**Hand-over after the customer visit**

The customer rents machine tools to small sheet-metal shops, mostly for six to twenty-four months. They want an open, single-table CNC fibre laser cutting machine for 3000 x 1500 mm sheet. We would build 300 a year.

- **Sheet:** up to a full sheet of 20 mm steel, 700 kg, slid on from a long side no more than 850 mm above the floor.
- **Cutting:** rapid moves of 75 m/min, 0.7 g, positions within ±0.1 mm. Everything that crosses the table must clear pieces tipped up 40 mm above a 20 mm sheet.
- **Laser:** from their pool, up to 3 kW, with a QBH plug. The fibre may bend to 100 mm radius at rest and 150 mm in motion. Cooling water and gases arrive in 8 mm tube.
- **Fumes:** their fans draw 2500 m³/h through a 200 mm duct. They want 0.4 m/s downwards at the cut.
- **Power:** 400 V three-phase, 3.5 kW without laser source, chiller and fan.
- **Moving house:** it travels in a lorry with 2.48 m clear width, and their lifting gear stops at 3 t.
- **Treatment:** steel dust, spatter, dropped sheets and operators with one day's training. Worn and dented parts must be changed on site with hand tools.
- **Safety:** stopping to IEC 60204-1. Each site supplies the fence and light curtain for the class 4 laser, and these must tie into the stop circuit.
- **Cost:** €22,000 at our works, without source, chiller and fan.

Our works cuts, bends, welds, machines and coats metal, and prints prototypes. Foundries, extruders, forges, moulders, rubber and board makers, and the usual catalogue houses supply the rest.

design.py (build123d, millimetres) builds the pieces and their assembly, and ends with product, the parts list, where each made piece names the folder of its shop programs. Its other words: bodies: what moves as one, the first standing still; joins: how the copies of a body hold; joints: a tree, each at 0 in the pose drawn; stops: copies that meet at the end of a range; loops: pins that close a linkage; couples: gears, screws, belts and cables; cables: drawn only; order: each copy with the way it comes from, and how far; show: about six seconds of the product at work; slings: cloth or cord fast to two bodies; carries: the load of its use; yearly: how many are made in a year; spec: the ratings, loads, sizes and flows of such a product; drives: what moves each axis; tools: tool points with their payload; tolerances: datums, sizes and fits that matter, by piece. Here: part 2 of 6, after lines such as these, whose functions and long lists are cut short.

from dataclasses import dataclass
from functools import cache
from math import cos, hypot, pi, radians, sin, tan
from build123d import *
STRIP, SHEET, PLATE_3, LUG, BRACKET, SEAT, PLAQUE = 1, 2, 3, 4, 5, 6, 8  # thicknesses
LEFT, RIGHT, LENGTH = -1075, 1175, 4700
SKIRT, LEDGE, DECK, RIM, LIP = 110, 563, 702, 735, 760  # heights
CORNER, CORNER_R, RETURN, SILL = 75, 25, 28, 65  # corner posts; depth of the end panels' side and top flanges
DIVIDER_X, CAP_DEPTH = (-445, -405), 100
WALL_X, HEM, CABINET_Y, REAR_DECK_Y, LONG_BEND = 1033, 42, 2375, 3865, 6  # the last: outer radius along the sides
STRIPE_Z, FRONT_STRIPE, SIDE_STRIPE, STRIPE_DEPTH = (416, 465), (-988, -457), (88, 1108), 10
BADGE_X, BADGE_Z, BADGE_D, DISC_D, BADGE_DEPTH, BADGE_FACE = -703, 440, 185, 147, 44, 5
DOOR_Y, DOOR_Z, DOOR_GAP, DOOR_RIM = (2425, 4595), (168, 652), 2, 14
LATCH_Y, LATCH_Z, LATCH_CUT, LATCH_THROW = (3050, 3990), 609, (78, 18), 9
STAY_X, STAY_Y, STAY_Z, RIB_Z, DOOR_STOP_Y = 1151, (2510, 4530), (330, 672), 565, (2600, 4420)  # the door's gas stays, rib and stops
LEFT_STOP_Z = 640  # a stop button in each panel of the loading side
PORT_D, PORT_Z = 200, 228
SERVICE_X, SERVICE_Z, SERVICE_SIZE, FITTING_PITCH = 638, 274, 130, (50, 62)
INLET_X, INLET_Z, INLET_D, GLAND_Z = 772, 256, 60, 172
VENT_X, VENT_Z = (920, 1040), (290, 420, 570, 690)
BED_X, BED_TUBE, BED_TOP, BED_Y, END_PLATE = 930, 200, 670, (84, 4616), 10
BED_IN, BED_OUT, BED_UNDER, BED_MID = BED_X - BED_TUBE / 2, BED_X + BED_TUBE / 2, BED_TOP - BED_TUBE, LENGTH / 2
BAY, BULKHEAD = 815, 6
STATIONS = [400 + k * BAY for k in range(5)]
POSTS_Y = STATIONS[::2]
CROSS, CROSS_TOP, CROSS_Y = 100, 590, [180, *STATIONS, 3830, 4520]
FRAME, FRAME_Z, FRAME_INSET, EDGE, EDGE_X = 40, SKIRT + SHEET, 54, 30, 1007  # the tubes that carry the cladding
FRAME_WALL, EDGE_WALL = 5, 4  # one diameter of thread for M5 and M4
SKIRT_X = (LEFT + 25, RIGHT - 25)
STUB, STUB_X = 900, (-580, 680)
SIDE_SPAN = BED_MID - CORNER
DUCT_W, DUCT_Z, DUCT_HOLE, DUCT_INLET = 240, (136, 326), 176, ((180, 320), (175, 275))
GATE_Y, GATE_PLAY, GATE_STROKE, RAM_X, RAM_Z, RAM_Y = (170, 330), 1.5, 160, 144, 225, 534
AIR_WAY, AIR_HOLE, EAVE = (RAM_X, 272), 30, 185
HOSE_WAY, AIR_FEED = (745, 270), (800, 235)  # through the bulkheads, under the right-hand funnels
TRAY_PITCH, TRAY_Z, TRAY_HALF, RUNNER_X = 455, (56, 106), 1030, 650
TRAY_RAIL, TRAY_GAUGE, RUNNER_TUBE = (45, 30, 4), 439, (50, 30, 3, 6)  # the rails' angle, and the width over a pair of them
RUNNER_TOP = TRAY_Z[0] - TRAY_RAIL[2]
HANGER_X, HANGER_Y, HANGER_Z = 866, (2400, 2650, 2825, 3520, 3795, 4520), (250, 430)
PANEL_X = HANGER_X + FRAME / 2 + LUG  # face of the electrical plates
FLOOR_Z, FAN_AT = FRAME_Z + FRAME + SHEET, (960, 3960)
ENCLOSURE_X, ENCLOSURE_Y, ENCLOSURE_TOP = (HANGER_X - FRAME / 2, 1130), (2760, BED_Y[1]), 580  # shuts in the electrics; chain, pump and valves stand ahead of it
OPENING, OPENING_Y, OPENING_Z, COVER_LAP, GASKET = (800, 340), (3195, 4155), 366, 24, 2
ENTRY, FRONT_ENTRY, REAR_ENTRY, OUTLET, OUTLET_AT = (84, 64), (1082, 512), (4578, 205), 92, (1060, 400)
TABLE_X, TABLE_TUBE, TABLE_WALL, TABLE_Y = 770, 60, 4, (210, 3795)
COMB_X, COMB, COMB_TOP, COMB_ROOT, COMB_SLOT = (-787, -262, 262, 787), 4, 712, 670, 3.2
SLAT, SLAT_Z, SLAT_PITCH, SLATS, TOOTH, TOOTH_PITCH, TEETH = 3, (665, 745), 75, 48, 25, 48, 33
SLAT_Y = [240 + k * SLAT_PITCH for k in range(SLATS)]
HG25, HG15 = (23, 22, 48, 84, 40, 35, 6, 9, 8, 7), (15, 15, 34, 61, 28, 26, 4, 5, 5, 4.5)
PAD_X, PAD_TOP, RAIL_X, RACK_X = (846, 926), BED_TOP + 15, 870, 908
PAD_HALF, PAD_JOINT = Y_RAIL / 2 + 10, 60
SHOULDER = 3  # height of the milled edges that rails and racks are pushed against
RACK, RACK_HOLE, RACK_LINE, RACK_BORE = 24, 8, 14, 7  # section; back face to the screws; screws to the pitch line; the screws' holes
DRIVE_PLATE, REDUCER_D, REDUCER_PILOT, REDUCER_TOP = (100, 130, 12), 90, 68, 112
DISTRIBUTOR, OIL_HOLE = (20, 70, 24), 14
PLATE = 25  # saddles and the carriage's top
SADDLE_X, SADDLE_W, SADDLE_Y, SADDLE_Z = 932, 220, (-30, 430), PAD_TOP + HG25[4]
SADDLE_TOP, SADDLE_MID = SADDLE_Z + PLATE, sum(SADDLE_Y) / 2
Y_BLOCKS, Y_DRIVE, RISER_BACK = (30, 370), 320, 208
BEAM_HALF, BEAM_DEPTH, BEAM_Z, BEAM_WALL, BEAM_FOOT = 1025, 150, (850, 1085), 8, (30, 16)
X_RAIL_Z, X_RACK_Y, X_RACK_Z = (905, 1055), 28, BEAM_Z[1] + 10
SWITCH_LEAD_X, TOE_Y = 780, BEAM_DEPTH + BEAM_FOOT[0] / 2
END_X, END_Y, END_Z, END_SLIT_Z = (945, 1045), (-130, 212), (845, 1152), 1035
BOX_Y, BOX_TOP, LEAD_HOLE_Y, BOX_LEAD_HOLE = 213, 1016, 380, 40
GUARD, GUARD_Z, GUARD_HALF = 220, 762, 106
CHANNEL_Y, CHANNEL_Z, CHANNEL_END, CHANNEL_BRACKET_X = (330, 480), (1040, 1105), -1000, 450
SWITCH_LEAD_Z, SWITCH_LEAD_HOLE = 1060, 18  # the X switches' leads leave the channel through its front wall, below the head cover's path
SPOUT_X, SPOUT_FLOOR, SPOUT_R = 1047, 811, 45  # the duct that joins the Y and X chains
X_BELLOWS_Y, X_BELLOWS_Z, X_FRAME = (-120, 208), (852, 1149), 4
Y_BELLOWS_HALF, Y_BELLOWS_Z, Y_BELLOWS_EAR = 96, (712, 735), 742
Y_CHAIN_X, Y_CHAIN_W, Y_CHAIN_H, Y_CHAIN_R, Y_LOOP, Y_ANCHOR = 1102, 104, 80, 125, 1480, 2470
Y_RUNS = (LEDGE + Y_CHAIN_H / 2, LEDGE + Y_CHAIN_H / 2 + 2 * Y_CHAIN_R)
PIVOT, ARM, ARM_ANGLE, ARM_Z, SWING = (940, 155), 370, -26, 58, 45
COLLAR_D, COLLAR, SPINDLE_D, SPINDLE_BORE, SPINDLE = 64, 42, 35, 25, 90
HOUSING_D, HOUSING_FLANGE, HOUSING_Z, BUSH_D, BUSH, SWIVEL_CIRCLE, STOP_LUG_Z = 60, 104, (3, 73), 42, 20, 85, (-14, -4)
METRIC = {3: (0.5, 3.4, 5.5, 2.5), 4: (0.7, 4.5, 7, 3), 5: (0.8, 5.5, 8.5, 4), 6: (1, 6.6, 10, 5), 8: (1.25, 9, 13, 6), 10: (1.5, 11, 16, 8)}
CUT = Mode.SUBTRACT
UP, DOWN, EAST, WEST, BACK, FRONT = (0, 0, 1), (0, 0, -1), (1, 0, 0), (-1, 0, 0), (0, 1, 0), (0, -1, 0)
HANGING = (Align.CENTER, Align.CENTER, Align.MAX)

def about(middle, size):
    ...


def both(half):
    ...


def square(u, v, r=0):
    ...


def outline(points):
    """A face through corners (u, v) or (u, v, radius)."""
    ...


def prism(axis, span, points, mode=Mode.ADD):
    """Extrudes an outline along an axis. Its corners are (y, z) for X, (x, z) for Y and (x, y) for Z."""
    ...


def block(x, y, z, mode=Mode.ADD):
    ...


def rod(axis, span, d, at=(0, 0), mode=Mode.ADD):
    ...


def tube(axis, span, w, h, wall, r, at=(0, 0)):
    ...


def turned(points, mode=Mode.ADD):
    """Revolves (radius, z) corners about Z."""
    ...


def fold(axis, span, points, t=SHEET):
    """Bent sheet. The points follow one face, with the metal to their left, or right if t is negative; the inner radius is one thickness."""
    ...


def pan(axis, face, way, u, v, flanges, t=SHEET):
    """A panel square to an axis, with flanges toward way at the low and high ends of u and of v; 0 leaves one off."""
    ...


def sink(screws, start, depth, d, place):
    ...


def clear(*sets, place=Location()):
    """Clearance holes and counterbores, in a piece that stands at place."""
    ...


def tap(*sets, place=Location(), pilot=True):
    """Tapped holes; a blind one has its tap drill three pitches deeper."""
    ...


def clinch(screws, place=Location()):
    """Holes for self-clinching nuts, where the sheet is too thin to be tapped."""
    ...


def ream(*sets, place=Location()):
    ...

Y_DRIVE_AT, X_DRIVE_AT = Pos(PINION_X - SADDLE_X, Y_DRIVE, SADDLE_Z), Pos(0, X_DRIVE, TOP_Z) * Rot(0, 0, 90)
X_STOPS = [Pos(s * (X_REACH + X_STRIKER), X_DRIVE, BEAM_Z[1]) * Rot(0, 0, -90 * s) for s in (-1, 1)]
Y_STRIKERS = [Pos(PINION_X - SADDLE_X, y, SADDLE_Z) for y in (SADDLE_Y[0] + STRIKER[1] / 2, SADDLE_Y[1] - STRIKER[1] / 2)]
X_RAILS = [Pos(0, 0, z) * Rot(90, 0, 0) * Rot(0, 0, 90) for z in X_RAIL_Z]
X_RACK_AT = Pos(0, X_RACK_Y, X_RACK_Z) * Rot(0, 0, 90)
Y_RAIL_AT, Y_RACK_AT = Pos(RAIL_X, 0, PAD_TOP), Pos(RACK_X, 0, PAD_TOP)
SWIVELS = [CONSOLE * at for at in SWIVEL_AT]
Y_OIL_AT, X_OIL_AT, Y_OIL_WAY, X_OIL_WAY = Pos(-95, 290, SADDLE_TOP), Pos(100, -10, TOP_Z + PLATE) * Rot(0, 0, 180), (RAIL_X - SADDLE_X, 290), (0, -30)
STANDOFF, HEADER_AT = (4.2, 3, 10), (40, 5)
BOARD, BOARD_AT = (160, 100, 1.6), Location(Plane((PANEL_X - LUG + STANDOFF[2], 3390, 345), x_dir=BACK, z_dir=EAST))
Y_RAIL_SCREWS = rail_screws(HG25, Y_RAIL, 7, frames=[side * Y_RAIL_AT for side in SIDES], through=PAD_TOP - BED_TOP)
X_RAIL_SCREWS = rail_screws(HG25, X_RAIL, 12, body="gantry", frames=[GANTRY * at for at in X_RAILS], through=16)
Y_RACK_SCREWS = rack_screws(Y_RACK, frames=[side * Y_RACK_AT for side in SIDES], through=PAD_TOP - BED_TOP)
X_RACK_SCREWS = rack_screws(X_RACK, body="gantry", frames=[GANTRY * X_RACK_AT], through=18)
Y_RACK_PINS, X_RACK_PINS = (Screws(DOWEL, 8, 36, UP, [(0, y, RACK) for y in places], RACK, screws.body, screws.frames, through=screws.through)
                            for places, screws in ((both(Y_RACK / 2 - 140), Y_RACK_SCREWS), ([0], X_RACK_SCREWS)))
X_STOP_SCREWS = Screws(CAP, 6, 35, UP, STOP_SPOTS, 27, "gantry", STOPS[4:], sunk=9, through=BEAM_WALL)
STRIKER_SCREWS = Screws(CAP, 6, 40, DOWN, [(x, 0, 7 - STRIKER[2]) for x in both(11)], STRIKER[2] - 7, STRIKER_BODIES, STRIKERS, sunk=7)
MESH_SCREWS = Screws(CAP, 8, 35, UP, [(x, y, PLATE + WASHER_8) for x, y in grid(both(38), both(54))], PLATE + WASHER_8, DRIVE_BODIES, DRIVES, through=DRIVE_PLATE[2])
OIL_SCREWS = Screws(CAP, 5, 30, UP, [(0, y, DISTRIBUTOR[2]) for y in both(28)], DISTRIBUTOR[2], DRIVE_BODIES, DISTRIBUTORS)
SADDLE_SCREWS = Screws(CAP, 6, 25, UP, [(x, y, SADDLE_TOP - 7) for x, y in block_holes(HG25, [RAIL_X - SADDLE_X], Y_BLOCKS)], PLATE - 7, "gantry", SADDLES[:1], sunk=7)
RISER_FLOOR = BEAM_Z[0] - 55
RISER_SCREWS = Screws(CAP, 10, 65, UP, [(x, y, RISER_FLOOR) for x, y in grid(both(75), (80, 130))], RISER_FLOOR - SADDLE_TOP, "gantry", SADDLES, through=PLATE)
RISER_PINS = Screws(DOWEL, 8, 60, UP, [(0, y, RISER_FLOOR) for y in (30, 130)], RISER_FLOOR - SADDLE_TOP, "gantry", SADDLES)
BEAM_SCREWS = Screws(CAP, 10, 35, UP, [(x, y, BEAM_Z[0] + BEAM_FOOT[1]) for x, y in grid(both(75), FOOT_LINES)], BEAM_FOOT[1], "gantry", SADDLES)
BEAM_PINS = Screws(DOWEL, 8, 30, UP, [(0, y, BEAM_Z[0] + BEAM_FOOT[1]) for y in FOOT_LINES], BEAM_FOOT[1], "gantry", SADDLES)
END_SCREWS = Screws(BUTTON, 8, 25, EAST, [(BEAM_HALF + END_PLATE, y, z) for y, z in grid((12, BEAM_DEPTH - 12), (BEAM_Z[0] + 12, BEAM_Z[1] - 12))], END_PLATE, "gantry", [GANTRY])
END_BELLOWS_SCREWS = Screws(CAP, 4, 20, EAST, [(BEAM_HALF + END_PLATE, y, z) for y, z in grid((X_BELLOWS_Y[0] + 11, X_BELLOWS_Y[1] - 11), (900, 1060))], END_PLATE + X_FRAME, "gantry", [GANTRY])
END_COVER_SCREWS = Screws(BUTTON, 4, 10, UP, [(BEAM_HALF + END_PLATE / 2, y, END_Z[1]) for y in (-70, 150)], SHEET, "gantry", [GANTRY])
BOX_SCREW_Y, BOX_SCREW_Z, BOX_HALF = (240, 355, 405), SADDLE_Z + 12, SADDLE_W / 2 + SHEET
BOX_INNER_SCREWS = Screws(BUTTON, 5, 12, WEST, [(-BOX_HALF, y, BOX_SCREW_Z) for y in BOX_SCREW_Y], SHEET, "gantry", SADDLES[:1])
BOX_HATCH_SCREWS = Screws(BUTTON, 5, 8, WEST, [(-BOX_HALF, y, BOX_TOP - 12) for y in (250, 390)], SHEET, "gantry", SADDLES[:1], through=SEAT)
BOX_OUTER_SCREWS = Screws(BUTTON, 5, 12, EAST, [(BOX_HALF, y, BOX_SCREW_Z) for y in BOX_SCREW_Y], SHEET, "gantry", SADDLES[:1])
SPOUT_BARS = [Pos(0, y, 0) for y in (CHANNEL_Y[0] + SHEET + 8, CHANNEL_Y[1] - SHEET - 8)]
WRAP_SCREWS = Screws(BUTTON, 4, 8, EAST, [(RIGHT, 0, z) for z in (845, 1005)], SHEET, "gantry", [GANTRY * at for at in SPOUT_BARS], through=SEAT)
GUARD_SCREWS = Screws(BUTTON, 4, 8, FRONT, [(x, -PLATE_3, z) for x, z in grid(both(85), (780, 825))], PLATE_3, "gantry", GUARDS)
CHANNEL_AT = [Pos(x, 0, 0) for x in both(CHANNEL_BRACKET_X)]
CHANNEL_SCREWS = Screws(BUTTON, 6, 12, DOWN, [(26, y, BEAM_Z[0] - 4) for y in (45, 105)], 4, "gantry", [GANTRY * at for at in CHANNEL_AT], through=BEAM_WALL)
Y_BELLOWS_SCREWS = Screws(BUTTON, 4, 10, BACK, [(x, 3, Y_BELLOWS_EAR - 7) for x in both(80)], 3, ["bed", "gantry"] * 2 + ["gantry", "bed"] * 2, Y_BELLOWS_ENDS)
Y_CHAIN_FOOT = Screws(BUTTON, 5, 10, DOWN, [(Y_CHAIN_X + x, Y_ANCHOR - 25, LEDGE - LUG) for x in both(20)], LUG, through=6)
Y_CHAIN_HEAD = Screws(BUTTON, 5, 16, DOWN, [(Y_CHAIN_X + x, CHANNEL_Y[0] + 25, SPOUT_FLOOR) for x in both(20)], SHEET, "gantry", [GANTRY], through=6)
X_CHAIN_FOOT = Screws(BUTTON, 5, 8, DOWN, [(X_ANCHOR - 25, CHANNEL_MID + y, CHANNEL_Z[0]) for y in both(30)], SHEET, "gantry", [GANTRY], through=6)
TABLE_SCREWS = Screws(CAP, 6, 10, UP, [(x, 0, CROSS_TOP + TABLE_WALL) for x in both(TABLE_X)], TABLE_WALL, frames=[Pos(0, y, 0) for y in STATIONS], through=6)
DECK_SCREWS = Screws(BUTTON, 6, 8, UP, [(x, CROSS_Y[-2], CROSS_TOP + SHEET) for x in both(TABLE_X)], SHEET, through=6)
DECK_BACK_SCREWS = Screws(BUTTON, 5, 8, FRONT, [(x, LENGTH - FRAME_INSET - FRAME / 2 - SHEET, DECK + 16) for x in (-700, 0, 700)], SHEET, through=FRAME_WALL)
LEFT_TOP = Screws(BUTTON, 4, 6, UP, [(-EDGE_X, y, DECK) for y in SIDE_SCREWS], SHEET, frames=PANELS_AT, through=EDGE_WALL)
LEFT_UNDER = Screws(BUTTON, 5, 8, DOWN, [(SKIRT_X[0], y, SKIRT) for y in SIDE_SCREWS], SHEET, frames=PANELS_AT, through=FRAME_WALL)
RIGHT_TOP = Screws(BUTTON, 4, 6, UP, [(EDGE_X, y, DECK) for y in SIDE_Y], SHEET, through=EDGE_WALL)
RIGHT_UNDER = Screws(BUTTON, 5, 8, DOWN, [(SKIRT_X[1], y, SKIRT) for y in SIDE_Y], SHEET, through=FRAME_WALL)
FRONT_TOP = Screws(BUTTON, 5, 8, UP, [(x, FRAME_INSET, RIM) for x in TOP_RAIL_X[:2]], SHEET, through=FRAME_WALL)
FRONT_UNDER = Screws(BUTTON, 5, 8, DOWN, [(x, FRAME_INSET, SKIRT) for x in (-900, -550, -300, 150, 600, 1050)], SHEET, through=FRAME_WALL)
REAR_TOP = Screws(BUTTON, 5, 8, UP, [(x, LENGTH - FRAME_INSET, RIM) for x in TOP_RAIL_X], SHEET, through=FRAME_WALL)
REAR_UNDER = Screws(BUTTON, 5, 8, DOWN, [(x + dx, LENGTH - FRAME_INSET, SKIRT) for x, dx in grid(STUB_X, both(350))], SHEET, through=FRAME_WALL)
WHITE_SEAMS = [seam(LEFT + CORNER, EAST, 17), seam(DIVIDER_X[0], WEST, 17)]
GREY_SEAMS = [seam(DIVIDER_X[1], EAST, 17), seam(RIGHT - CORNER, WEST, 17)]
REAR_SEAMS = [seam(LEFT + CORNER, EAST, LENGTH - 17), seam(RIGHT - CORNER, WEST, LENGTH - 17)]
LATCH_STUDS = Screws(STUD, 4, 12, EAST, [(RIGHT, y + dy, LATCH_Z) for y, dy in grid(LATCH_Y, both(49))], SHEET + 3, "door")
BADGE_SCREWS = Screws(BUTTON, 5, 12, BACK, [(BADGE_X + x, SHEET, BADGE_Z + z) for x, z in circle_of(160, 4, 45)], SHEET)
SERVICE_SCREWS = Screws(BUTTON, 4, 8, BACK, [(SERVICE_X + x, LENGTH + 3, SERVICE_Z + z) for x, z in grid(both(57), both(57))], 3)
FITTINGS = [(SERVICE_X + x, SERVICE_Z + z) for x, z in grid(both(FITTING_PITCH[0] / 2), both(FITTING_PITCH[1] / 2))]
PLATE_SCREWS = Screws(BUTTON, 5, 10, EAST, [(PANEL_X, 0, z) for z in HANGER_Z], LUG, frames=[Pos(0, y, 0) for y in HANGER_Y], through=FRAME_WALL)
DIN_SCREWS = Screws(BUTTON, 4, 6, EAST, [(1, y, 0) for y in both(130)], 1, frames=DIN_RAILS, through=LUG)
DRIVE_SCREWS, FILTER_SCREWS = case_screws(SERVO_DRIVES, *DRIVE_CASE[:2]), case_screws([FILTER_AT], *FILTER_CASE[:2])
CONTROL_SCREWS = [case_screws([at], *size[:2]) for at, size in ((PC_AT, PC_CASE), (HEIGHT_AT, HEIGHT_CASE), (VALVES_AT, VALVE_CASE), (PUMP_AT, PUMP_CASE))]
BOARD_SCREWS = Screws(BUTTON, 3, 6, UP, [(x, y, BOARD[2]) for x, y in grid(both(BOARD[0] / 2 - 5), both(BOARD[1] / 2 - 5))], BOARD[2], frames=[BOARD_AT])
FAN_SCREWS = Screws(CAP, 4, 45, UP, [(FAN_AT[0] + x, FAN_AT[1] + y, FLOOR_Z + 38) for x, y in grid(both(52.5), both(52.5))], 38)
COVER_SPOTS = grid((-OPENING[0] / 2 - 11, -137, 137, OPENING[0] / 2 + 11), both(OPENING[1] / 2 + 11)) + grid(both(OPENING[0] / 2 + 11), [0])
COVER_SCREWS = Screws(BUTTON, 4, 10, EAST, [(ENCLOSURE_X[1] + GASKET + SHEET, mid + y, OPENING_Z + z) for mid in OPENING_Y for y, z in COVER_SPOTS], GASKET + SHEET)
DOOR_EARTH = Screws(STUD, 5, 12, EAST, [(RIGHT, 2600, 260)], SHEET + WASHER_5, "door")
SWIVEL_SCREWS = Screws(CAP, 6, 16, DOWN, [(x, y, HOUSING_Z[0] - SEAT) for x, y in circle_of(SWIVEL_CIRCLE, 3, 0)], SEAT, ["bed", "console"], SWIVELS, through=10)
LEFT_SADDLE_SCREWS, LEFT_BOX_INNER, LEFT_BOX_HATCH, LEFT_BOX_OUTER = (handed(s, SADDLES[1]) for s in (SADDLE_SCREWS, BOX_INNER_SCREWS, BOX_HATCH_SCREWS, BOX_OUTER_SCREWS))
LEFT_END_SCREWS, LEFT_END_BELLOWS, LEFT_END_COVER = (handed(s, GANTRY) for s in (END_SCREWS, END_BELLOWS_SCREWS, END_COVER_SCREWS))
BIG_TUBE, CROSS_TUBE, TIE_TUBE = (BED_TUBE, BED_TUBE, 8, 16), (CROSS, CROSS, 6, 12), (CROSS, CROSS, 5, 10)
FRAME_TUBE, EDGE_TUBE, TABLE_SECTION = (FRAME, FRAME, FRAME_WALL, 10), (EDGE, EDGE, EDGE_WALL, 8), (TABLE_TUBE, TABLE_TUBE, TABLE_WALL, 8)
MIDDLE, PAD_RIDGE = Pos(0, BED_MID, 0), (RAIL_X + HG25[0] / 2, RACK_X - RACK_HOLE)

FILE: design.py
@cache
def make_bed_end_plate():
    """Shuts a side beam and anchors its bellows."""
    with BuildPart() as plate:
        prism("Y", (-END_PLATE, 0), square(both(BED_OUT - SADDLE_X), (BED_UNDER, Y_BELLOWS_EAR), 5))
        for s in (-1, 1):  # slots for the cladding's hem
            prism("Y", (-END_PLATE, 0), square(about(s * 100, 96), about(DECK - 1, 10), 5), CUT)
        rod("Y", (-END_PLATE, 0), 12, (0, BED_UNDER + 30), CUT)  # vent
        sink(Y_BELLOWS_SCREWS, 3, END_PLATE, 4, Location())
    return plate.part


@cache
def make_rail_pad(short=False):
    """Milled on the welded bed. Rail and rack lie against the two sides of one ridge."""
    span = (PAD_JOINT, PAD_HALF) if short else (-PAD_HALF, PAD_JOINT)  # two lengths a side, each within the miller's reach
    with BuildPart() as pad:
        block(PAD_X, span, (BED_TOP, PAD_TOP))
        block(PAD_RIDGE, span, (PAD_TOP, PAD_TOP + SHOULDER))
        tap(Y_RAIL_SCREWS, place=Y_RAIL_AT.inverse())
        tap(Y_RACK_SCREWS, Y_RACK_PINS, place=Y_RACK_AT.inverse())
    return pad.part


@cache
def make_short_rail_pad():
    return make_rail_pad(short=True)


@cache
def make_bulkhead(legs=False):
    with BuildPart() as plate:
        prism("Y", both(BULKHEAD / 2), square(both(BED_IN), (FRAME_Z, CROSS_TOP - CROSS)))
        for x in both(RUNNER_X) if legs else ():
            block(about(x, 40), both(BULKHEAD / 2), (RUNNER_TOP, FRAME_Z))
        rod("Y", both(BULKHEAD), DUCT_HOLE, (0, PORT_Z), CUT)
        rod("Y", both(BULKHEAD), AIR_HOLE, AIR_WAY, CUT)  # air tubes to the gates, under the duct's eave
        rod("Y", both(BULKHEAD), AIR_HOLE, AIR_FEED, CUT)
        rod("Y", both(BULKHEAD), INLET_D, HOSE_WAY, CUT)  # passes the fiber's plug
    return plate.part


@cache
def make_post_bulkhead():
    return make_bulkhead(legs=True)


@cache
def make_edge_tube():
    with BuildPart() as edge:
        tube("Y", both(BED_Y[1] - BED_MID), *EDGE_TUBE, (EDGE_X, BED_TOP + EDGE / 2))
        tap(RIGHT_TOP, place=MIDDLE)
    return edge.part


@cache
def make_skirt_rail():
    with BuildPart() as rail:
        tube("Y", both(BED_MID - FRAME_INSET + FRAME / 2), *FRAME_TUBE, (0, FRAME_Z + FRAME / 2))
        tap(RIGHT_UNDER, place=Pos(SKIRT_X[1], BED_MID, 0))
    return rail.part


@cache
def make_front_skirt_rail():
    with BuildPart() as rail:
        tube("X", (SKIRT_X[0] + FRAME / 2, SKIRT_X[1] - FRAME / 2), *FRAME_TUBE, (FRAME_INSET, FRAME_Z + FRAME / 2))
        tap(FRONT_UNDER)
    return rail.part


@cache
def make_rear_skirt_rail():
    with BuildPart() as rail:
        tube("X", both(STUB / 2), *FRAME_TUBE, (0, FRAME_Z + FRAME / 2))
        tap(REAR_UNDER, place=Pos(STUB_X[0], LENGTH - FRAME_INSET, 0))
    return rail.part


@cache
def make_top_rail():
    with BuildPart() as rail:
        tube("X", both(BED_OUT), *FRAME_TUBE, (BED_MID - FRAME_INSET, RIM - SHEET - FRAME / 2))
        tap(REAR_TOP, DECK_BACK_SCREWS, place=MIDDLE)
    return rail.part


@cache
def make_outrigger():
    with BuildPart() as stub:
        tube("X", (BED_OUT, SKIRT_X[1] - FRAME / 2), *FRAME_TUBE, (0, FRAME_Z + FRAME / 2))
    return stub.part


@cache
def make_hanger():
    with BuildPart() as hanger:
        tube("Z", (FRAME_Z + CROSS, BED_UNDER), *FRAME_TUBE, (HANGER_X, 0))
        tap(PLATE_SCREWS)
    return hanger.part


@cache
def make_cabinet_floor():
    span, tie, (front, back) = (FLOOR_Z - SHEET, FLOOR_Z), BED_IN + CROSS + 0.5, about(POSTS_Y[2], BED_TUBE + 1)
    inner, outer, r = ENCLOSURE_X[0] - SHEET, SKIRT_X[1] + 10, BIG_TUBE[3] + 0.5
    with BuildPart() as floor:
        prism("Z", span, [(tie, CABINET_Y + 5), (outer, CABINET_Y + 5, 4), (outer, BED_Y[1], 4), (inner, BED_Y[1]), (inner, back), (BED_OUT + 0.5, back, r), (BED_OUT + 0.5, front, r), (tie, front)])
        rod("Z", span, 114, FAN_AT, CUT)
        clinch(FAN_SCREWS)
    return floor.part


@cache
def make_enclosure_back(rear=False):
    """Between tie or floor and side beam, on either side of the rear post."""
    span, post = (ENCLOSURE_X[0] - SHEET, ENCLOSURE_X[0]), about(POSTS_Y[2], BED_TUBE)
    with BuildPart() as wall:
        if rear:
            block(span, (post[1], ENCLOSURE_Y[1]), (FLOOR_Z, BED_UNDER))
            prism("X", span, square(about(REAR_ENTRY[0], ENTRY[1]), about(REAR_ENTRY[1], ENTRY[0]), 10), CUT)
        else:
            block(span, (ENCLOSURE_Y[0], post[0]), (FRAME_Z + CROSS, BED_UNDER))
    return wall.part


@cache
def make_entry_back():
    return make_enclosure_back(rear=True)


@cache
def make_enclosure_end(rear=False):
    """It fits round the side beam and, at the front, the tie."""
    back, front, top, tie = ENCLOSURE_X[0], ENCLOSURE_X[1] - SHEET, ENCLOSURE_TOP - SHEET, (BED_IN + CROSS, FRAME_Z + CROSS)
    foot = [(back, FLOOR_Z)] if rear else [(back, tie[1]), (*tie, TIE_TUBE[3]), (tie[0], FLOOR_Z)]
    window = (about(OUTLET_AT[0], OUTLET), about(OUTLET_AT[1], OUTLET)) if rear else (about(FRONT_ENTRY[0], ENTRY[0]), about(FRONT_ENTRY[1], ENTRY[1]))
    with BuildPart() as wall:
        prism("Y", (0, SHEET), [*foot, (front, FLOOR_Z), (front, top, SHEET), (BED_OUT, top), (BED_OUT, BED_UNDER, BIG_TUBE[3]), (back, BED_UNDER)])
        prism("Y", (0, SHEET), square(*window, 10), CUT)
    return wall.part


@cache
def make_outlet_end():
    return make_enclosure_end(rear=True)


@cache
def make_enclosure_front():
    """Roof and front; a mounting plate goes in through each opening."""
    with BuildPart() as front:
        fold("Y", ENCLOSURE_Y, [(ENCLOSURE_X[1], FLOOR_Z), (ENCLOSURE_X[1], ENCLOSURE_TOP), (BED_OUT, ENCLOSURE_TOP)])
        for y in OPENING_Y:
            prism("X", (ENCLOSURE_X[1] - SHEET, ENCLOSURE_X[1]), square(about(y, OPENING[0]), about(OPENING_Z, OPENING[1]), 4), CUT)
        clinch(COVER_SCREWS)
    return front.part


def cover_sheet(span):
    prism("X", span, square(both(OPENING[0] / 2 + COVER_LAP), both(OPENING[1] / 2 + COVER_LAP), 6))
    for at in COVER_SPOTS:
        rod("X", span, METRIC[COVER_SCREWS.d][1], at, CUT)


@cache
def make_enclosure_cover():
    with BuildPart() as cover:
        cover_sheet((GASKET, GASKET + SHEET))
    return cover.part


@cache
def make_cover_gasket():
    with BuildPart() as gasket:
        cover_sheet((0, GASKET))
        prism("X", (0, GASKET), square(both(OPENING[0] / 2), both(OPENING[1] / 2), 4), CUT)
    return gasket.part


@cache
def make_chain_anchor():
    """Carries the ledge on, under the Y chain's fixed end."""
    with BuildPart() as anchor:
        fold("Y", (CABINET_Y + 2, Y_ANCHOR + 5), [(BED_OUT, LEDGE - 65), (BED_OUT, LEDGE), (Y_CHAIN_X + Y_CHAIN_W / 2, LEDGE)], -LUG)
        clear(Y_CHAIN_FOOT)
    return anchor.part


@cache
def make_console_bracket():
    under = SWIVELS[0].position.Z + HOUSING_Z[0] - SEAT
    with BuildPart() as bracket:
        pan("Z", under, 1, about(PIVOT[0], 130), (PIVOT[1] - 60, POSTS_Y[0] - BED_TUBE / 2), (62, 62, 0, 0), SEAT)
        rod("Z", (under, under + SEAT), COLLAR_D + 2, PIVOT, CUT)
        clear(SWIVEL_SCREWS, place=SWIVELS[0].inverse())
    return bracket.part


# ---------------------------------------------------------------- extraction: four bays, each with its own gate

BAY_SPAN = (BULKHEAD / 2, BAY - BULKHEAD / 2)
GATE_HALF, GATE_UNDER = DUCT_W / 2 + GATE_PLAY + SHEET, DUCT_Z[0] - GATE_PLAY - SHEET


@cache
def make_duct():
    with BuildPart() as duct:
        pan("Z", DUCT_Z[0], 1, both(DUCT_W / 2), BAY_SPAN, (DUCT_Z[1] - DUCT_Z[0],) * 2 + (0, 0))
        prism("X", both(DUCT_W), square(*DUCT_INLET, 10), CUT)
    return duct.part


@cache
def make_duct_roof():
    """The ridge sheds slag and spreads the spent beam; the eave shelters the gate's cylinder and the air tubes."""
    ridge = DUCT_Z[1] + DUCT_W / 2
    with BuildPart() as roof:
        fold("Y", BAY_SPAN, [(-EAVE, ridge - EAVE), (0, ridge), (EAVE, ridge - EAVE)])
    return roof.part


@cache
def make_duct_blank():
    with BuildPart() as blank:
        rod("Y", (-BULKHEAD / 2 - SHEET, -BULKHEAD / 2), PORT_D, (0, PORT_Z))
    return blank.part


@cache
def make_exhaust_pipe():
    span = (STATIONS[-1] + BULKHEAD / 2, LENGTH)
    with BuildPart() as pipe:
        rod("Y", span, PORT_D + 2 * SHEET, (0, PORT_Z))
        rod("Y", span, PORT_D, (0, PORT_Z), CUT)  # takes the spigot of a 200 duct, EN 1506
    return pipe.part


@cache
def make_gate():
    with BuildPart() as gate:
        pan("Z", GATE_UNDER, 1, both(GATE_HALF), (GATE_Y[0], GATE_Y[1] - 2 * SHEET), (156, 156, 0, 0))
        fold("Z", about(RAM_Z, 70), [(GATE_HALF - SHEET, GATE_Y[1] - 20), (GATE_HALF - SHEET, GATE_Y[1]), (RAM_X + 16, GATE_Y[1])], -SHEET)
        prism("Y", (GATE_Y[1] - SHEET, GATE_Y[1]), square((RAM_X - 5.5, RAM_X + 30), about(RAM_Z, 11), 5.5), CUT)
    return gate.part


@cache
def make_gate_runner():
    with BuildPart() as runner:
        block(both(30), BAY_SPAN, (GATE_UNDER - 5, GATE_UNDER))
    return runner.part


@cache
def make_cylinder_bracket():
    span = (RAM_Y - LUG, RAM_Y)
    with BuildPart() as bracket:
        prism("Y", span, square((DUCT_W / 2, RAM_X + 20), about(RAM_Z, 56)))
        prism("Y", span, square((RAM_X - 11.5, RAM_X + 40), about(RAM_Z, 23), 11.5), CUT)
    return bracket.part


@cache
def make_funnel():
    with BuildPart() as funnel:
        fold("Y", both(BAY / 2 - BULKHEAD / 2), [(480, FRAME_Z + 6), (BED_IN, 450), (BED_IN, CROSS_TOP - CROSS - 1)])
    return funnel.part


@cache
def make_chute():
    """Leads scrap past a post, into the first tray."""
    with BuildPart() as chute:
        fold("X", both(143), [(BULKHEAD / 2, 280), (BULKHEAD / 2, 250), (138, FRAME_Z + 3)])
    return chute.part


@cache
def make_tray_runner():
    with BuildPart() as runner:
        tube("Y", (STATIONS[0] - 20, STATIONS[-1] + 20), *RUNNER_TUBE, (0, RUNNER_TOP - RUNNER_TUBE[1] / 2))
    return runner.part


RAIL_END = TRAY_HALF + 20


@cache
def make_tray_rail():
    """Carries and guides one side of a tray; the slanted ends lead it in."""
    w, h, t = TRAY_RAIL
    with BuildPart() as rail:
        prism("X", both(RAIL_END), [(0, 0), (w, 0), (w, t), (t, t), (t, h), (0, h)])
        prism("Y", (0, w), [(-RAIL_END, 0), (RAIL_END, 0), (RAIL_END - h, h), (h - RAIL_END, h)], Mode.INTERSECT)
    return rail.part


@cache
def make_tray_stop():
    with BuildPart() as stop:
        block((TRAY_HALF, TRAY_HALF + 10), both(10), (TRAY_Z[0], TRAY_Z[0] + 20))
    return stop.part


@cache
def make_scrap_tray():
    top, floor, (low, high) = TRAY_PITCH / 2 - 2, 200, TRAY_Z
    with BuildPart() as tray:
        fold("X", both(TRAY_HALF - 2 * SHEET), [(-top, high - 1), (-floor, low), (floor, low), (top, high - 1)])
        pan("Z", low, 1, both(TRAY_HALF), both(floor - 4), (high - low, high - low, 0, 0))
    return tray.part


# ---------------------------------------------------------------- table


@cache
def make_table_side():
    with BuildPart() as side:
        tube("Y", TABLE_Y, *TABLE_SECTION, (0, CROSS_TOP + TABLE_TUBE / 2))
        for at in TABLE_SCREWS.frames:
            clear(TABLE_SCREWS, place=at.inverse() * Pos(TABLE_X, 0, 0))
            rod("Z", (CROSS_TOP + TABLE_TUBE / 2, CROSS_TOP + TABLE_TUBE), 16, (0, at.position.Y), CUT)  # lets the screw and its key in
    return side.part


@cache
def make_table_cross():
    with BuildPart() as cross:
        tube("X", both(TABLE_X - TABLE_TUBE / 2), *TABLE_SECTION, (0, CROSS_TOP + TABLE_TUBE / 2))
    return cross.part


@cache
def make_comb(inner=False):
    slots = [p for y in SLAT_Y for a, b in [about(y, COMB_SLOT)] for p in ((a, COMB_TOP), (a, COMB_ROOT), (b, COMB_ROOT), (b, COMB_TOP))]
    foot = CROSS_TOP if inner else CROSS_TOP + TABLE_TUBE
    with BuildPart() as comb:
        prism("X", both(COMB / 2), [(TABLE_Y[0], COMB_TOP), *slots, (TABLE_Y[1], COMB_TOP), (TABLE_Y[1], foot), (TABLE_Y[0], foot)])
        for y in STATIONS if inner else ():
            block(both(COMB), about(y, TABLE_TUBE + 1), (foot, foot + TABLE_TUBE), CUT)
    return comb.part


@cache
def make_inner_comb():
    """Reaches down between the table's cross tubes, and is welded to their sides."""
    return make_comb(inner=True)


@cache
def make_slat():
    (foot, tip), half = SLAT_Z, TEETH * TOOTH_PITCH / 2
    tips = [(k - (TEETH - 1) / 2) * TOOTH_PITCH for k in range(TEETH)]
    teeth = [p for x in tips for p in ((x - 1.5, tip), (x + 1.5, tip), (x + TOOTH_PITCH / 2, tip - TOOTH))]
    with BuildPart() as slat:
        prism("Y", both(SLAT / 2), [(-half - 14, foot), (-half - 14, tip - TOOTH), (-half, tip - TOOTH), *teeth, (half + 14, tip - TOOTH), (half + 14, foot)])
        for x in COMB_X:
            block(about(x, COMB + 2), both(SLAT), (foot, COMB_ROOT), CUT)
    return slat.part


# ---------------------------------------------------------------- cladding

FRONT_FLANGES = (RETURN, RETURN, SILL, SILL)


def corner_post(top):
    """Its origin is the outer corner; it is the same either way up."""
    with BuildPart() as post:
        fold("Z", (SKIRT, top), [(0, CORNER), (0, 0, CORNER_R), (CORNER, 0), (CORNER, RETURN)])
        clinch(WHITE_SEAMS[0], Pos(LEFT, 0, 0))
    return post.part


@cache
def make_corner_post():
    return corner_post(RIM)


@cache
def make_tall_corner_post():
    return mirror(corner_post(LIP), Plane.YZ)


@cache
def make_corner_cap():
    inner = CORNER - SHEET
    with BuildPart() as cap:
        prism("Z", (-SHEET, 0), [(SHEET, SHEET, CORNER_R - SHEET), (inner, SHEET, SHEET), (inner, inner), (SHEET, inner, SHEET)])
    return cap.part


@cache
def make_ledge_end():
    with BuildPart() as plate:
        prism("Y", (CORNER - SHEET, CORNER), [(WALL_X + 2, LEDGE), (RIGHT - SHEET, LEDGE), (RIGHT - SHEET, LIP), (RIGHT - CORNER + 1, LIP), (RIGHT - CORNER + 1, RIM), (WALL_X + 2, RIM)])
    return plate.part


@cache
def make_white_panel():
    with BuildPart() as panel:
        pan("Y", 0, 1, (LEFT + CORNER, DIVIDER_X[0]), (SKIRT, RIM), FRONT_FLANGES)
        block(FRONT_STRIPE, (0, SHEET), STRIPE_Z, CUT)
        clear(*WHITE_SEAMS, FRONT_TOP, FRONT_UNDER, BADGE_SCREWS)
    return panel.part


@cache
def make_grey_panel():
    with BuildPart() as panel:
        pan("Y", 0, 1, (DIVIDER_X[1], RIGHT - CORNER), (SKIRT, RIM), FRONT_FLANGES)
        clear(*GREY_SEAMS, FRONT_UNDER)
    return panel.part


DIVIDER_TUBE, DIVIDER_Y = (DIVIDER_X[1] - DIVIDER_X[0], 35, EDGE_WALL, 5), 11


@cache
def make_divider():
    with BuildPart() as divider:
        tube("Z", (SKIRT, RIM), *DIVIDER_TUBE, (sum(DIVIDER_X) / 2, DIVIDER_Y))
        tap(WHITE_SEAMS[1], GREY_SEAMS[0])
    return divider.part


@cache
def make_divider_cap():
    with BuildPart() as cap:
        block(DIVIDER_X, (DIVIDER_Y - DIVIDER_TUBE[1] / 2, CAP_DEPTH), (RIM, LIP))
    return cap.part


@cache
def make_front_cap():
    with BuildPart() as cap:
        pan("Z", LIP, -1, (DIVIDER_X[1], RIGHT - CORNER), (SHEET + 1, CAP_DEPTH), (0, 0, LIP - RIM, LIP - Y_BELLOWS_EAR - 2))
    return cap.part


def stripe(length):
    """An orange hat section behind a slot."""
    low, high = STRIPE_Z[0] - 1, STRIPE_Z[1] + 1
    with BuildPart() as channel:
        fold("X", both(length / 2 + 5), [(0, high + 14), (0, high), (STRIPE_DEPTH, high), (STRIPE_DEPTH, low), (0, low), (0, low - 14)], STRIP)
    return channel.part


@cache
def make_front_stripe():
    return stripe(FRONT_STRIPE[1] - FRONT_STRIPE[0])


@cache
def make_side_stripe():
    return stripe(SIDE_STRIPE[1] - SIDE_STRIPE[0])


BADGE_AT, BADGE_BORE = Pos(BADGE_X, 0, BADGE_Z) * Rot(90, 0, 0), 135


@cache
def make_badge_drum():
    with BuildPart() as drum:
        turned(square((BADGE_BORE / 2, BADGE_D / 2), (0, BADGE_DEPTH)))
        tap(BADGE_SCREWS, place=BADGE_AT)
    return drum.part


@cache
def make_badge_ring():
    with BuildPart() as ring:
        turned(square((DISC_D / 2 + 0.25, BADGE_D / 2), (0, BADGE_FACE)))
    return ring.part


@cache
def make_badge_disc():
    with BuildPart() as disc:
        rod("Z", (0, BADGE_FACE), DISC_D)
    return disc.part


SIDE_RUN = (CORNER + 0.5, CABINET_Y - 0.5)


@cache
def make_side_panel():
    with BuildPart() as panel:
        fold("Y", SIDE_RUN, [(RIGHT - HEM, SKIRT), (RIGHT, SKIRT, LONG_BEND), (RIGHT, LEDGE, LONG_BEND), (WALL_X - SHEET, LEDGE)])
        block((RIGHT - SHEET, RIGHT), SIDE_STRIPE, STRIPE_Z, CUT)
        clear(RIGHT_UNDER)
    return panel.part


@cache
def make_side_wall():
    with BuildPart() as wall:
        fold("Y", SIDE_RUN, [(WALL_X, LEDGE), (WALL_X, DECK, LONG_BEND), (WALL_X - HEM, DECK)])
        clear(RIGHT_TOP)
    return wall.part


@cache
def make_cabinet_side():
    with BuildPart() as side:
        fold("Y", (CABINET_Y + 0.5, LENGTH - CORNER - 0.5), [(RIGHT - HEM, SKIRT), (RIGHT, SKIRT, LONG_BEND), (RIGHT, DECK, LONG_BEND), (WALL_X - HEM, DECK)])
        prism("X", (RIGHT - SHEET, RIGHT), square(DOOR_Y, DOOR_Z, 3), CUT)
        clear(RIGHT_TOP, RIGHT_UNDER)
    return side.part


@cache
def make_chain_guide():
    """Shuts the cabinet's front end above the Y chain."""
    front = CABINET_Y + 0.5
    with BuildPart() as guide:
        prism("Y", (front, front + SHEET), [(WALL_X, LEDGE + Y_CHAIN_H + 7), (RIGHT - SHEET, LEDGE + Y_CHAIN_H + 7), (RIGHT - SHEET, DECK - SHEET, LONG_BEND - SHEET), (WALL_X, DECK - SHEET)])
    return guide.part


@cache
def make_door():
    (front, back), (foot, top) = ((low + DOOR_GAP, high - DOOR_GAP) for low, high in (DOOR_Y, DOOR_Z))
    with BuildPart() as door:
        pan("X", RIGHT, -1, (front, back), (foot, top - LONG_BEND), (DOOR_RIM, DOOR_RIM, 0, 0))
        fold("Y", (front + 2 * SHEET, back - 2 * SHEET), [(RIGHT, foot), (RIGHT, top, LONG_BEND), (RIGHT - DOOR_RIM, top)])
        for y in LATCH_Y:
            block((RIGHT - SHEET, RIGHT), about(y, LATCH_CUT[0]), about(LATCH_Z, LATCH_CUT[1]), CUT)
            block((RIGHT - DOOR_RIM, RIGHT - 7), about(y, 26), (top - SHEET, top), CUT)  # the bolt passes here
        for studs in (LATCH_STUDS, DOOR_EARTH):
            sink(studs, 0, SHEET, studs.d, Location())
    return door.part


RIB_TUBE = (15, 40, 2, 4)


@cache
def make_door_rib():
    with BuildPart() as rib:
        tube("Y", (STAY_Y[0] + 35, STAY_Y[1] - 35), *RIB_TUBE, (RIGHT - SHEET - RIB_TUBE[0] / 2, RIB_Z))
    return rib.part


@cache
def make_door_stop():
    """The shut door's rim meets it."""
    back, top = RIGHT - DOOR_RIM - 1 - PLATE_3, DOOR_Z[1] + 13
    with BuildPart() as stop:
        fold("Y", both(30), [(RIGHT - SHEET, top), (back, top), (back, DOOR_Z[1] - 20)], PLATE_3)
    return stop.part


STAY_LUG_Y = (-10 - END_PLATE, -10)


@cache
def make_stay_lug():
    """Takes the pin at either end of a gas stay."""
    skin = RIGHT - SHEET - STAY_X
    with BuildPart() as lug:
        prism("Y", STAY_LUG_Y, [(skin, -18), (skin, 18), (-10, 10, 6), (-10, -10, 6)])
        rod("Y", STAY_LUG_Y, 6, mode=CUT)  # M6
    return lug.part


@cache
def make_latch_keeper():
    with BuildPart() as keeper:
        block((RIGHT - SHEET - 5, RIGHT - SHEET), both(15), (DOOR_Z[1], DOOR_Z[1] + 12))
    return keeper.part


@cache
def make_left_panel():
    with BuildPart() as panel:
        fold("Y", both(SIDE_SPAN / 2 - 0.5), [(HEM - WALL_X, DECK), (LEFT, DECK, LONG_BEND), (LEFT, SKIRT, LONG_BEND), (LEFT + HEM, SKIRT)])
        rod("X", (LEFT, LEFT + SHEET), 22.5, (0, LEFT_STOP_Z), CUT)  # IEC 60947-5-1, for a 22 button
        clear(LEFT_TOP, LEFT_UNDER)
    return panel.part


@cache
def make_rear_wall():
    span = (LENGTH - SHEET, LENGTH)
    with BuildPart() as wall:
        pan("Y", LENGTH, -1, (LEFT + CORNER, RIGHT - CORNER), (SKIRT, RIM), FRONT_FLANGES)
        rod("Y", span, PORT_D + 8, (0, PORT_Z), CUT)
        rod("Y", span, INLET_D, (INLET_X, INLET_Z), CUT)
        rod("Y", span, 25.5, (INLET_X, GLAND_Z), CUT)
        prism("Y", span, square(about(SERVICE_X, 96), about(SERVICE_Z, 96), 8), CUT)
        for z in VENT_Z:
            prism("Y", span, square(VENT_X, about(z, 8), 4), CUT)
        clear(*REAR_SEAMS, REAR_TOP, REAR_UNDER)
        clinch(SERVICE_SCREWS)
    return wall.part


@cache
def make_service_plate():
    span = (LENGTH, LENGTH + PLATE_3)
    with BuildPart() as plate:
        prism("Y", span, square(about(SERVICE_X, SERVICE_SIZE), about(SERVICE_Z, SERVICE_SIZE), 4))
        for at in FITTINGS:
            rod("Y", span, 14.5, at, CUT)  # for M14 x 1 bulkhead unions
        clear(SERVICE_SCREWS)
    return plate.part

@cache
def make_rear_deck():
    back = LENGTH - FRAME_INSET - FRAME / 2
    with BuildPart() as deck:
        fold("X", both(BED_IN - 12), [(CROSS_Y[-2] - 20, CROSS_TOP), (REAR_DECK_Y + SHEET, CROSS_TOP), (REAR_DECK_Y + SHEET, DECK - SHEET), (back, DECK - SHEET), (back, RIM - 6)])
        clear(DECK_SCREWS, DECK_BACK_SCREWS)
    return deck.part


def mounting_plate(k, foot, *sets):
    """On the k-th pair of hangers, tapped for its units."""
    prism("X", (PANEL_X - LUG, PANEL_X), square((HANGER_Y[2 * k] - 25, HANGER_Y[2 * k + 1] + 25), (foot, BED_UNDER - 5), 5))
    for at in PLATE_SCREWS.frames[2 * k:2 * k + 2]:
        clear(PLATE_SCREWS, place=at.inverse())
    for screws in sets:
        for at in screws.frames:
            tap(screws, place=at.inverse())


@cache
def make_pump_plate():
    with BuildPart() as plate:
        mounting_plate(0, FRAME_Z + CROSS + 8, *CONTROL_SCREWS[2:])
    return plate.part


@cache
def make_control_plate():
    with BuildPart() as plate:
        mounting_plate(1, FRAME_Z + CROSS + 8, *CONTROL_SCREWS[:2])
        sink(BOARD_SCREWS, 0, 20, STANDOFF[0], BOARD_AT.inverse())  # for the clinched standoffs
    return plate.part


@cache
def make_power_plate():
    with BuildPart() as plate:
        mounting_plate(2, FLOOR_Z + 46, DRIVE_SCREWS, FILTER_SCREWS, DIN_SCREWS)
    return plate.part


@cache
def make_interface_board():
    with BuildPart() as board:
        prism("Z", (0, BOARD[2]), square(both(BOARD[0] / 2), both(BOARD[1] / 2)))
        sink(BOARD_SCREWS, 0, BOARD[2], 3.2, Location())
    return board.part


# ---------------------------------------------------------------- gantry


def drive_seat(at):
    """The reducer's window, and the slots in which its plate shifts to set the mesh."""
    with Locations(at * Pos(0, 0, PLATE)):
        Cylinder(REDUCER_D / 2 + 3, PLATE, align=HANGING, mode=CUT)
    for x, y, _ in MESH_SCREWS.spots:
        extrude(at * outline(square(about(x, 13), about(y, 9), 4.5)), PLATE, dir=UP, mode=CUT)


@cache
def make_right_saddle():
    with BuildPart() as saddle:
        prism("Z", (SADDLE_Z, SADDLE_TOP), square(both(SADDLE_W / 2), SADDLE_Y, 2))
        drive_seat(Y_DRIVE_AT)
        clear(SADDLE_SCREWS)
        tap(RISER_SCREWS, BOX_INNER_SCREWS, BOX_OUTER_SCREWS)
        ream(RISER_PINS)
        tap(OIL_SCREWS, place=Y_OIL_AT.inverse())
        rod("Z", (SADDLE_Z, SADDLE_TOP), OIL_HOLE, Y_OIL_WAY, CUT)
        for at in Y_STRIKERS:
            tap(STRIKER_SCREWS, place=at.inverse())
        for y, a in zip(SADDLE_Y, (180, 0)):
            tap(Y_BELLOWS_SCREWS, place=(Pos(0, y, 0) * Rot(0, 0, a)).inverse())
    return saddle.part


@cache
def make_left_saddle():
    return mirror(make_right_saddle(), Plane.YZ)


RISER_POCKET = (both(SADDLE_W / 2 - 14), (2, BEAM_DEPTH - 2), 12)


@cache
def make_riser():
    with BuildPart() as riser:
        block(both(SADDLE_W / 2), (SADDLE_Y[0], RISER_BACK), (SADDLE_TOP, BEAM_Z[0]))
        prism("Z", (RISER_FLOOR, BEAM_Z[0]), square(*RISER_POCKET), CUT)
        clear(RISER_SCREWS)
        tap(BEAM_SCREWS)
        tap(GUARD_SCREWS, place=Pos(0, -SADDLE_Y[0], 0))
        ream(RISER_PINS, BEAM_PINS)
    return riser.part


RACK_SEAT, RAIL_SEAT, DATUM = (X_RACK_Y - RACK_HOLE, X_RACK_Y + 18), (-HG25[0] / 2, 14), 5  # each seat begins at a shoulder, DATUM wide


def beam_section(milled=True):
    """Outline and two cells in (y, z). The extrusion's seats stand as high as their shoulders; it lies on toe and lip while those of the rails are milled."""
    (low, high), depth, wall, (toe, sole) = BEAM_Z, BEAM_DEPTH, BEAM_WALL, BEAM_FOOT
    (edge, far), (under, over), mid, front, land, boss, crest = RACK_SEAT, RAIL_SEAT, (low + high) / 2, 2, 16, 34, X_RACK_Z + SHOULDER
    rail_seat = [(0, over), (0, under), (-SHOULDER, under)] if milled else [(-SHOULDER, over)]
    rack_seat = [(far, X_RACK_Z), (edge, X_RACK_Z), (edge, crest)] if milled else [(far, crest)]
    pads = [(y, rail + z) for rail in X_RAIL_Z[::-1] for y, z in ((front, over), *rail_seat, (-SHOULDER, under - DATUM), (front, under - DATUM))]
    outer = [(-toe, low), (depth + toe, low), (depth + toe, low + sole), (depth, low + sole), (depth, high - wall), (depth + toe, high - wall), (depth + toe, high), (far, high), *rack_seat,
             (edge - DATUM, crest), (edge - DATUM, high), (front, high), *pads, (front, low + sole), (-toe, low + sole)]
    cells = [[(land, z + s * 24), (land + 8, z + s * wall), (depth - boss, z + s * wall), (depth - wall, z + s * boss), (depth - wall, mid - s * 3), (front + wall, mid - s * 3),
              (front + wall, rail + s * 24), (land, rail + s * 16)] for z, s, rail in ((low, 1, X_RAIL_Z[0]), (high, -1, X_RAIL_Z[1]))]
    return outer, cells


@cache
def make_beam():
    outer, cells = beam_section()
    with BuildPart() as beam:
        prism("X", both(BEAM_HALF), outer)
        for cell in cells:
            prism("X", both(BEAM_HALF), cell, CUT)
        for at in X_RAILS:
            tap(X_RAIL_SCREWS, place=at.inverse())
        tap(X_RACK_SCREWS, X_RACK_PINS, place=X_RACK_AT.inverse())
        tap(END_SCREWS, LEFT_END_SCREWS)
        for at in X_STOPS:
            tap(X_STOP_SCREWS, place=at.inverse())
        for at in CHANNEL_AT:
            tap(CHANNEL_SCREWS, place=at.inverse())
        for x in both(SADDLE_X):
            clear(BEAM_SCREWS, place=Pos(x, 0, 0))
            ream(BEAM_PINS, place=Pos(x, 0, 0))
            for dx, y, _ in BEAM_SCREWS.spots + BEAM_PINS.spots:
                if y == TOE_Y:
                    rod("Z", (BEAM_Z[1] - BEAM_WALL, BEAM_Z[1]), 18, (x + dx, y), CUT)  # lets screw and key, or reamer and dowel, through the lip
        for x in both(SWITCH_LEAD_X):
            rod("Z", BEAM_Z, 11, (x, TOE_Y), CUT)
    return beam.part


@cache
def make_right_end_plate():
    span = (BEAM_HALF, BEAM_HALF + END_PLATE)
    with BuildPart() as plate:
        prism("X", span, square((END_Y[0] + 4, END_Y[1] - 3), (X_BELLOWS_Z[0], END_Z[1] - SHEET), 6))
        prism("X", span, square((35, BEAM_DEPTH - 35), (BEAM_Z[0] + 40, BEAM_Z[1] - 40), 15), CUT)
        clear(END_SCREWS, END_BELLOWS_SCREWS)
        tap(END_COVER_SCREWS)
    return plate.part


@cache
def make_left_end_plate():
    return mirror(make_right_end_plate(), Plane.YZ)


@cache
def make_right_end_cover():
    depth = END_X[1] - END_X[0]
    with BuildPart() as cover:
        pan("X", END_X[1], -1, END_Y, END_Z, (depth, depth, 0, depth))
        block((END_X[1] - SHEET, END_X[1]), (END_Y[1] - 60, END_Y[1] - 10), about(END_SLIT_Z, SHEET), CUT)
        clear(END_COVER_SCREWS)
    return cover.part


@cache
def make_left_end_cover():
    return mirror(make_right_end_cover(), Plane.YZ)


@cache
def make_motor_box():
    with BuildPart() as box:
        fold("X", both(SADDLE_W / 2), [(BOX_Y, BEAM_Z[0]), (BOX_Y, BOX_TOP), (SADDLE_Y[1], BOX_TOP), (SADDLE_Y[1], SADDLE_TOP + 1)], -SHEET)
        rod("Z", (BOX_TOP - SHEET, BOX_TOP), BOX_LEAD_HOLE, (0, LEAD_HOLE_Y), CUT)
        clinch(GUARD_SCREWS, (Pos(0, SADDLE_Y[1], 0) * Rot(0, 0, 180)).inverse())
    return box.part


@cache
def make_motor_box_side(hatch=False):
    with BuildPart() as side:
        prism("X", (SADDLE_W / 2, BOX_HALF), [(BOX_Y, SADDLE_Z + 2), (SADDLE_Y[1], SADDLE_Z + 2), (SADDLE_Y[1], BOX_TOP, 2 * SHEET), (BOX_Y, BOX_TOP, 2 * SHEET)])
        clear(BOX_OUTER_SCREWS)
        if hatch:
            clear(LEFT_BOX_HATCH)
    return side.part


@cache
def make_motor_hatch():
    """The box's inner side, through which the motor is changed."""
    return make_motor_box_side(hatch=True)


@cache
def make_hatch_bar():
    with BuildPart() as bar:
        block((-SADDLE_W / 2, SEAT - SADDLE_W / 2), (BOX_Y + 17, SADDLE_Y[1] - 20), (BOX_TOP - SHEET - 20, BOX_TOP - SHEET))
        tap(BOX_HATCH_SCREWS)
    return bar.part


@cache
def make_right_guard():
    """Roofs the bellows where they pack against the saddle."""
    with BuildPart() as guard:
        fold("X", (2 * PLATE_3 - GUARD_HALF, GUARD_HALF), [(-GUARD, GUARD_Z - PLATE_3), (0, GUARD_Z - PLATE_3), (0, END_Z[0] - 3)], PLATE_3)
        fold("Y", (-GUARD, -12), [(0, GUARD_Z), (-GUARD_HALF, GUARD_Z), (-GUARD_HALF, SADDLE_Z + 3)], PLATE_3)
        clear(GUARD_SCREWS)
    return guard.part


@cache
def make_left_guard():
    return mirror(make_right_guard(), Plane.YZ)


@cache
def make_chain_channel():
    depth = CHANNEL_Z[1] - CHANNEL_Z[0]
    with BuildPart() as channel:
        pan("Z", CHANNEL_Z[0], 1, (CHANNEL_END, SPOUT_X), CHANNEL_Y, (0, 0, depth, depth))
        for x in both(SADDLE_X):
            rod("Z", (CHANNEL_Z[0], CHANNEL_Z[0] + SHEET), BOX_LEAD_HOLE, (x, LEAD_HOLE_Y), CUT)
        for x in both(SWITCH_LEAD_X):
            rod("Y", (CHANNEL_Y[0], CHANNEL_Y[0] + SHEET), SWITCH_LEAD_HOLE, (x, SWITCH_LEAD_Z), CUT)
        clear(X_CHAIN_FOOT)
    return channel.part


@cache
def make_channel_bracket():
    """Reaches under the bellows' hem from the beam's underside."""
    t, low, top, clear_y = LUG, BEAM_Z[0], CHANNEL_Z[0], X_BELLOWS_Y[1] + 10
    with BuildPart() as bracket:
        prism("X", (0, t), [(25, low - 2 * t), (25, low - 30), (clear_y + 20, low - 40, 25), (clear_y + 60, top - 90, 30), (CHANNEL_Y[1] - 8, top - 25), (CHANNEL_Y[1] - 8, top - 2 * t),
                            (clear_y, top - 2 * t, 5), (clear_y, low - 2 * t, 5)])
        fold("Y", (25, 125), [(0, low - 20), (0, low), (42, low)], -t)
        fold("Y", (CHANNEL_Y[0] + 8, CHANNEL_Y[1] - 8), [(0, top - 20), (0, top), (42, top)], -t)
        clear(CHANNEL_SCREWS)
    return bracket.part


def spout_cheek(window):
    with BuildPart() as cheek:
        prism("Y", (0, SHEET), [(SPOUT_X, SPOUT_FLOOR), (RIGHT, SPOUT_FLOOR, 2 * SHEET), (RIGHT, CHANNEL_Z[1], SPOUT_R), (SPOUT_X, CHANNEL_Z[1])])
        if window:
            block((SPOUT_X, Y_CHAIN_X + Y_CHAIN_W / 2 + 1), (0, SHEET), (SPOUT_FLOOR, Y_RUNS[1] + Y_CHAIN_H / 2 + 1), CUT)
    return cheek.part


@cache
def make_spout_front():
    return spout_cheek(window=True)


@cache
def make_spout_back():
    return spout_cheek(window=False)


@cache
def make_spout_wrap():
    with BuildPart() as wrap:
        fold("Y", (CHANNEL_Y[0] + SHEET, CHANNEL_Y[1] - SHEET), [(SPOUT_X, SPOUT_FLOOR), (RIGHT, SPOUT_FLOOR), (RIGHT, CHANNEL_Z[1], SPOUT_R), (SPOUT_X, CHANNEL_Z[1])])
        clear(Y_CHAIN_HEAD)
        for at in SPOUT_BARS:
            clear(WRAP_SCREWS, place=at.inverse())
    return wrap.part


@cache
def make_spout_bar():
    """The wrap is screwed to it, and comes off to let the lines be laid in."""
    with BuildPart() as bar:
        block((RIGHT - SHEET - SEAT, RIGHT - SHEET), both(8), (830, 1020))
        tap(WRAP_SCREWS)
    return bar.part
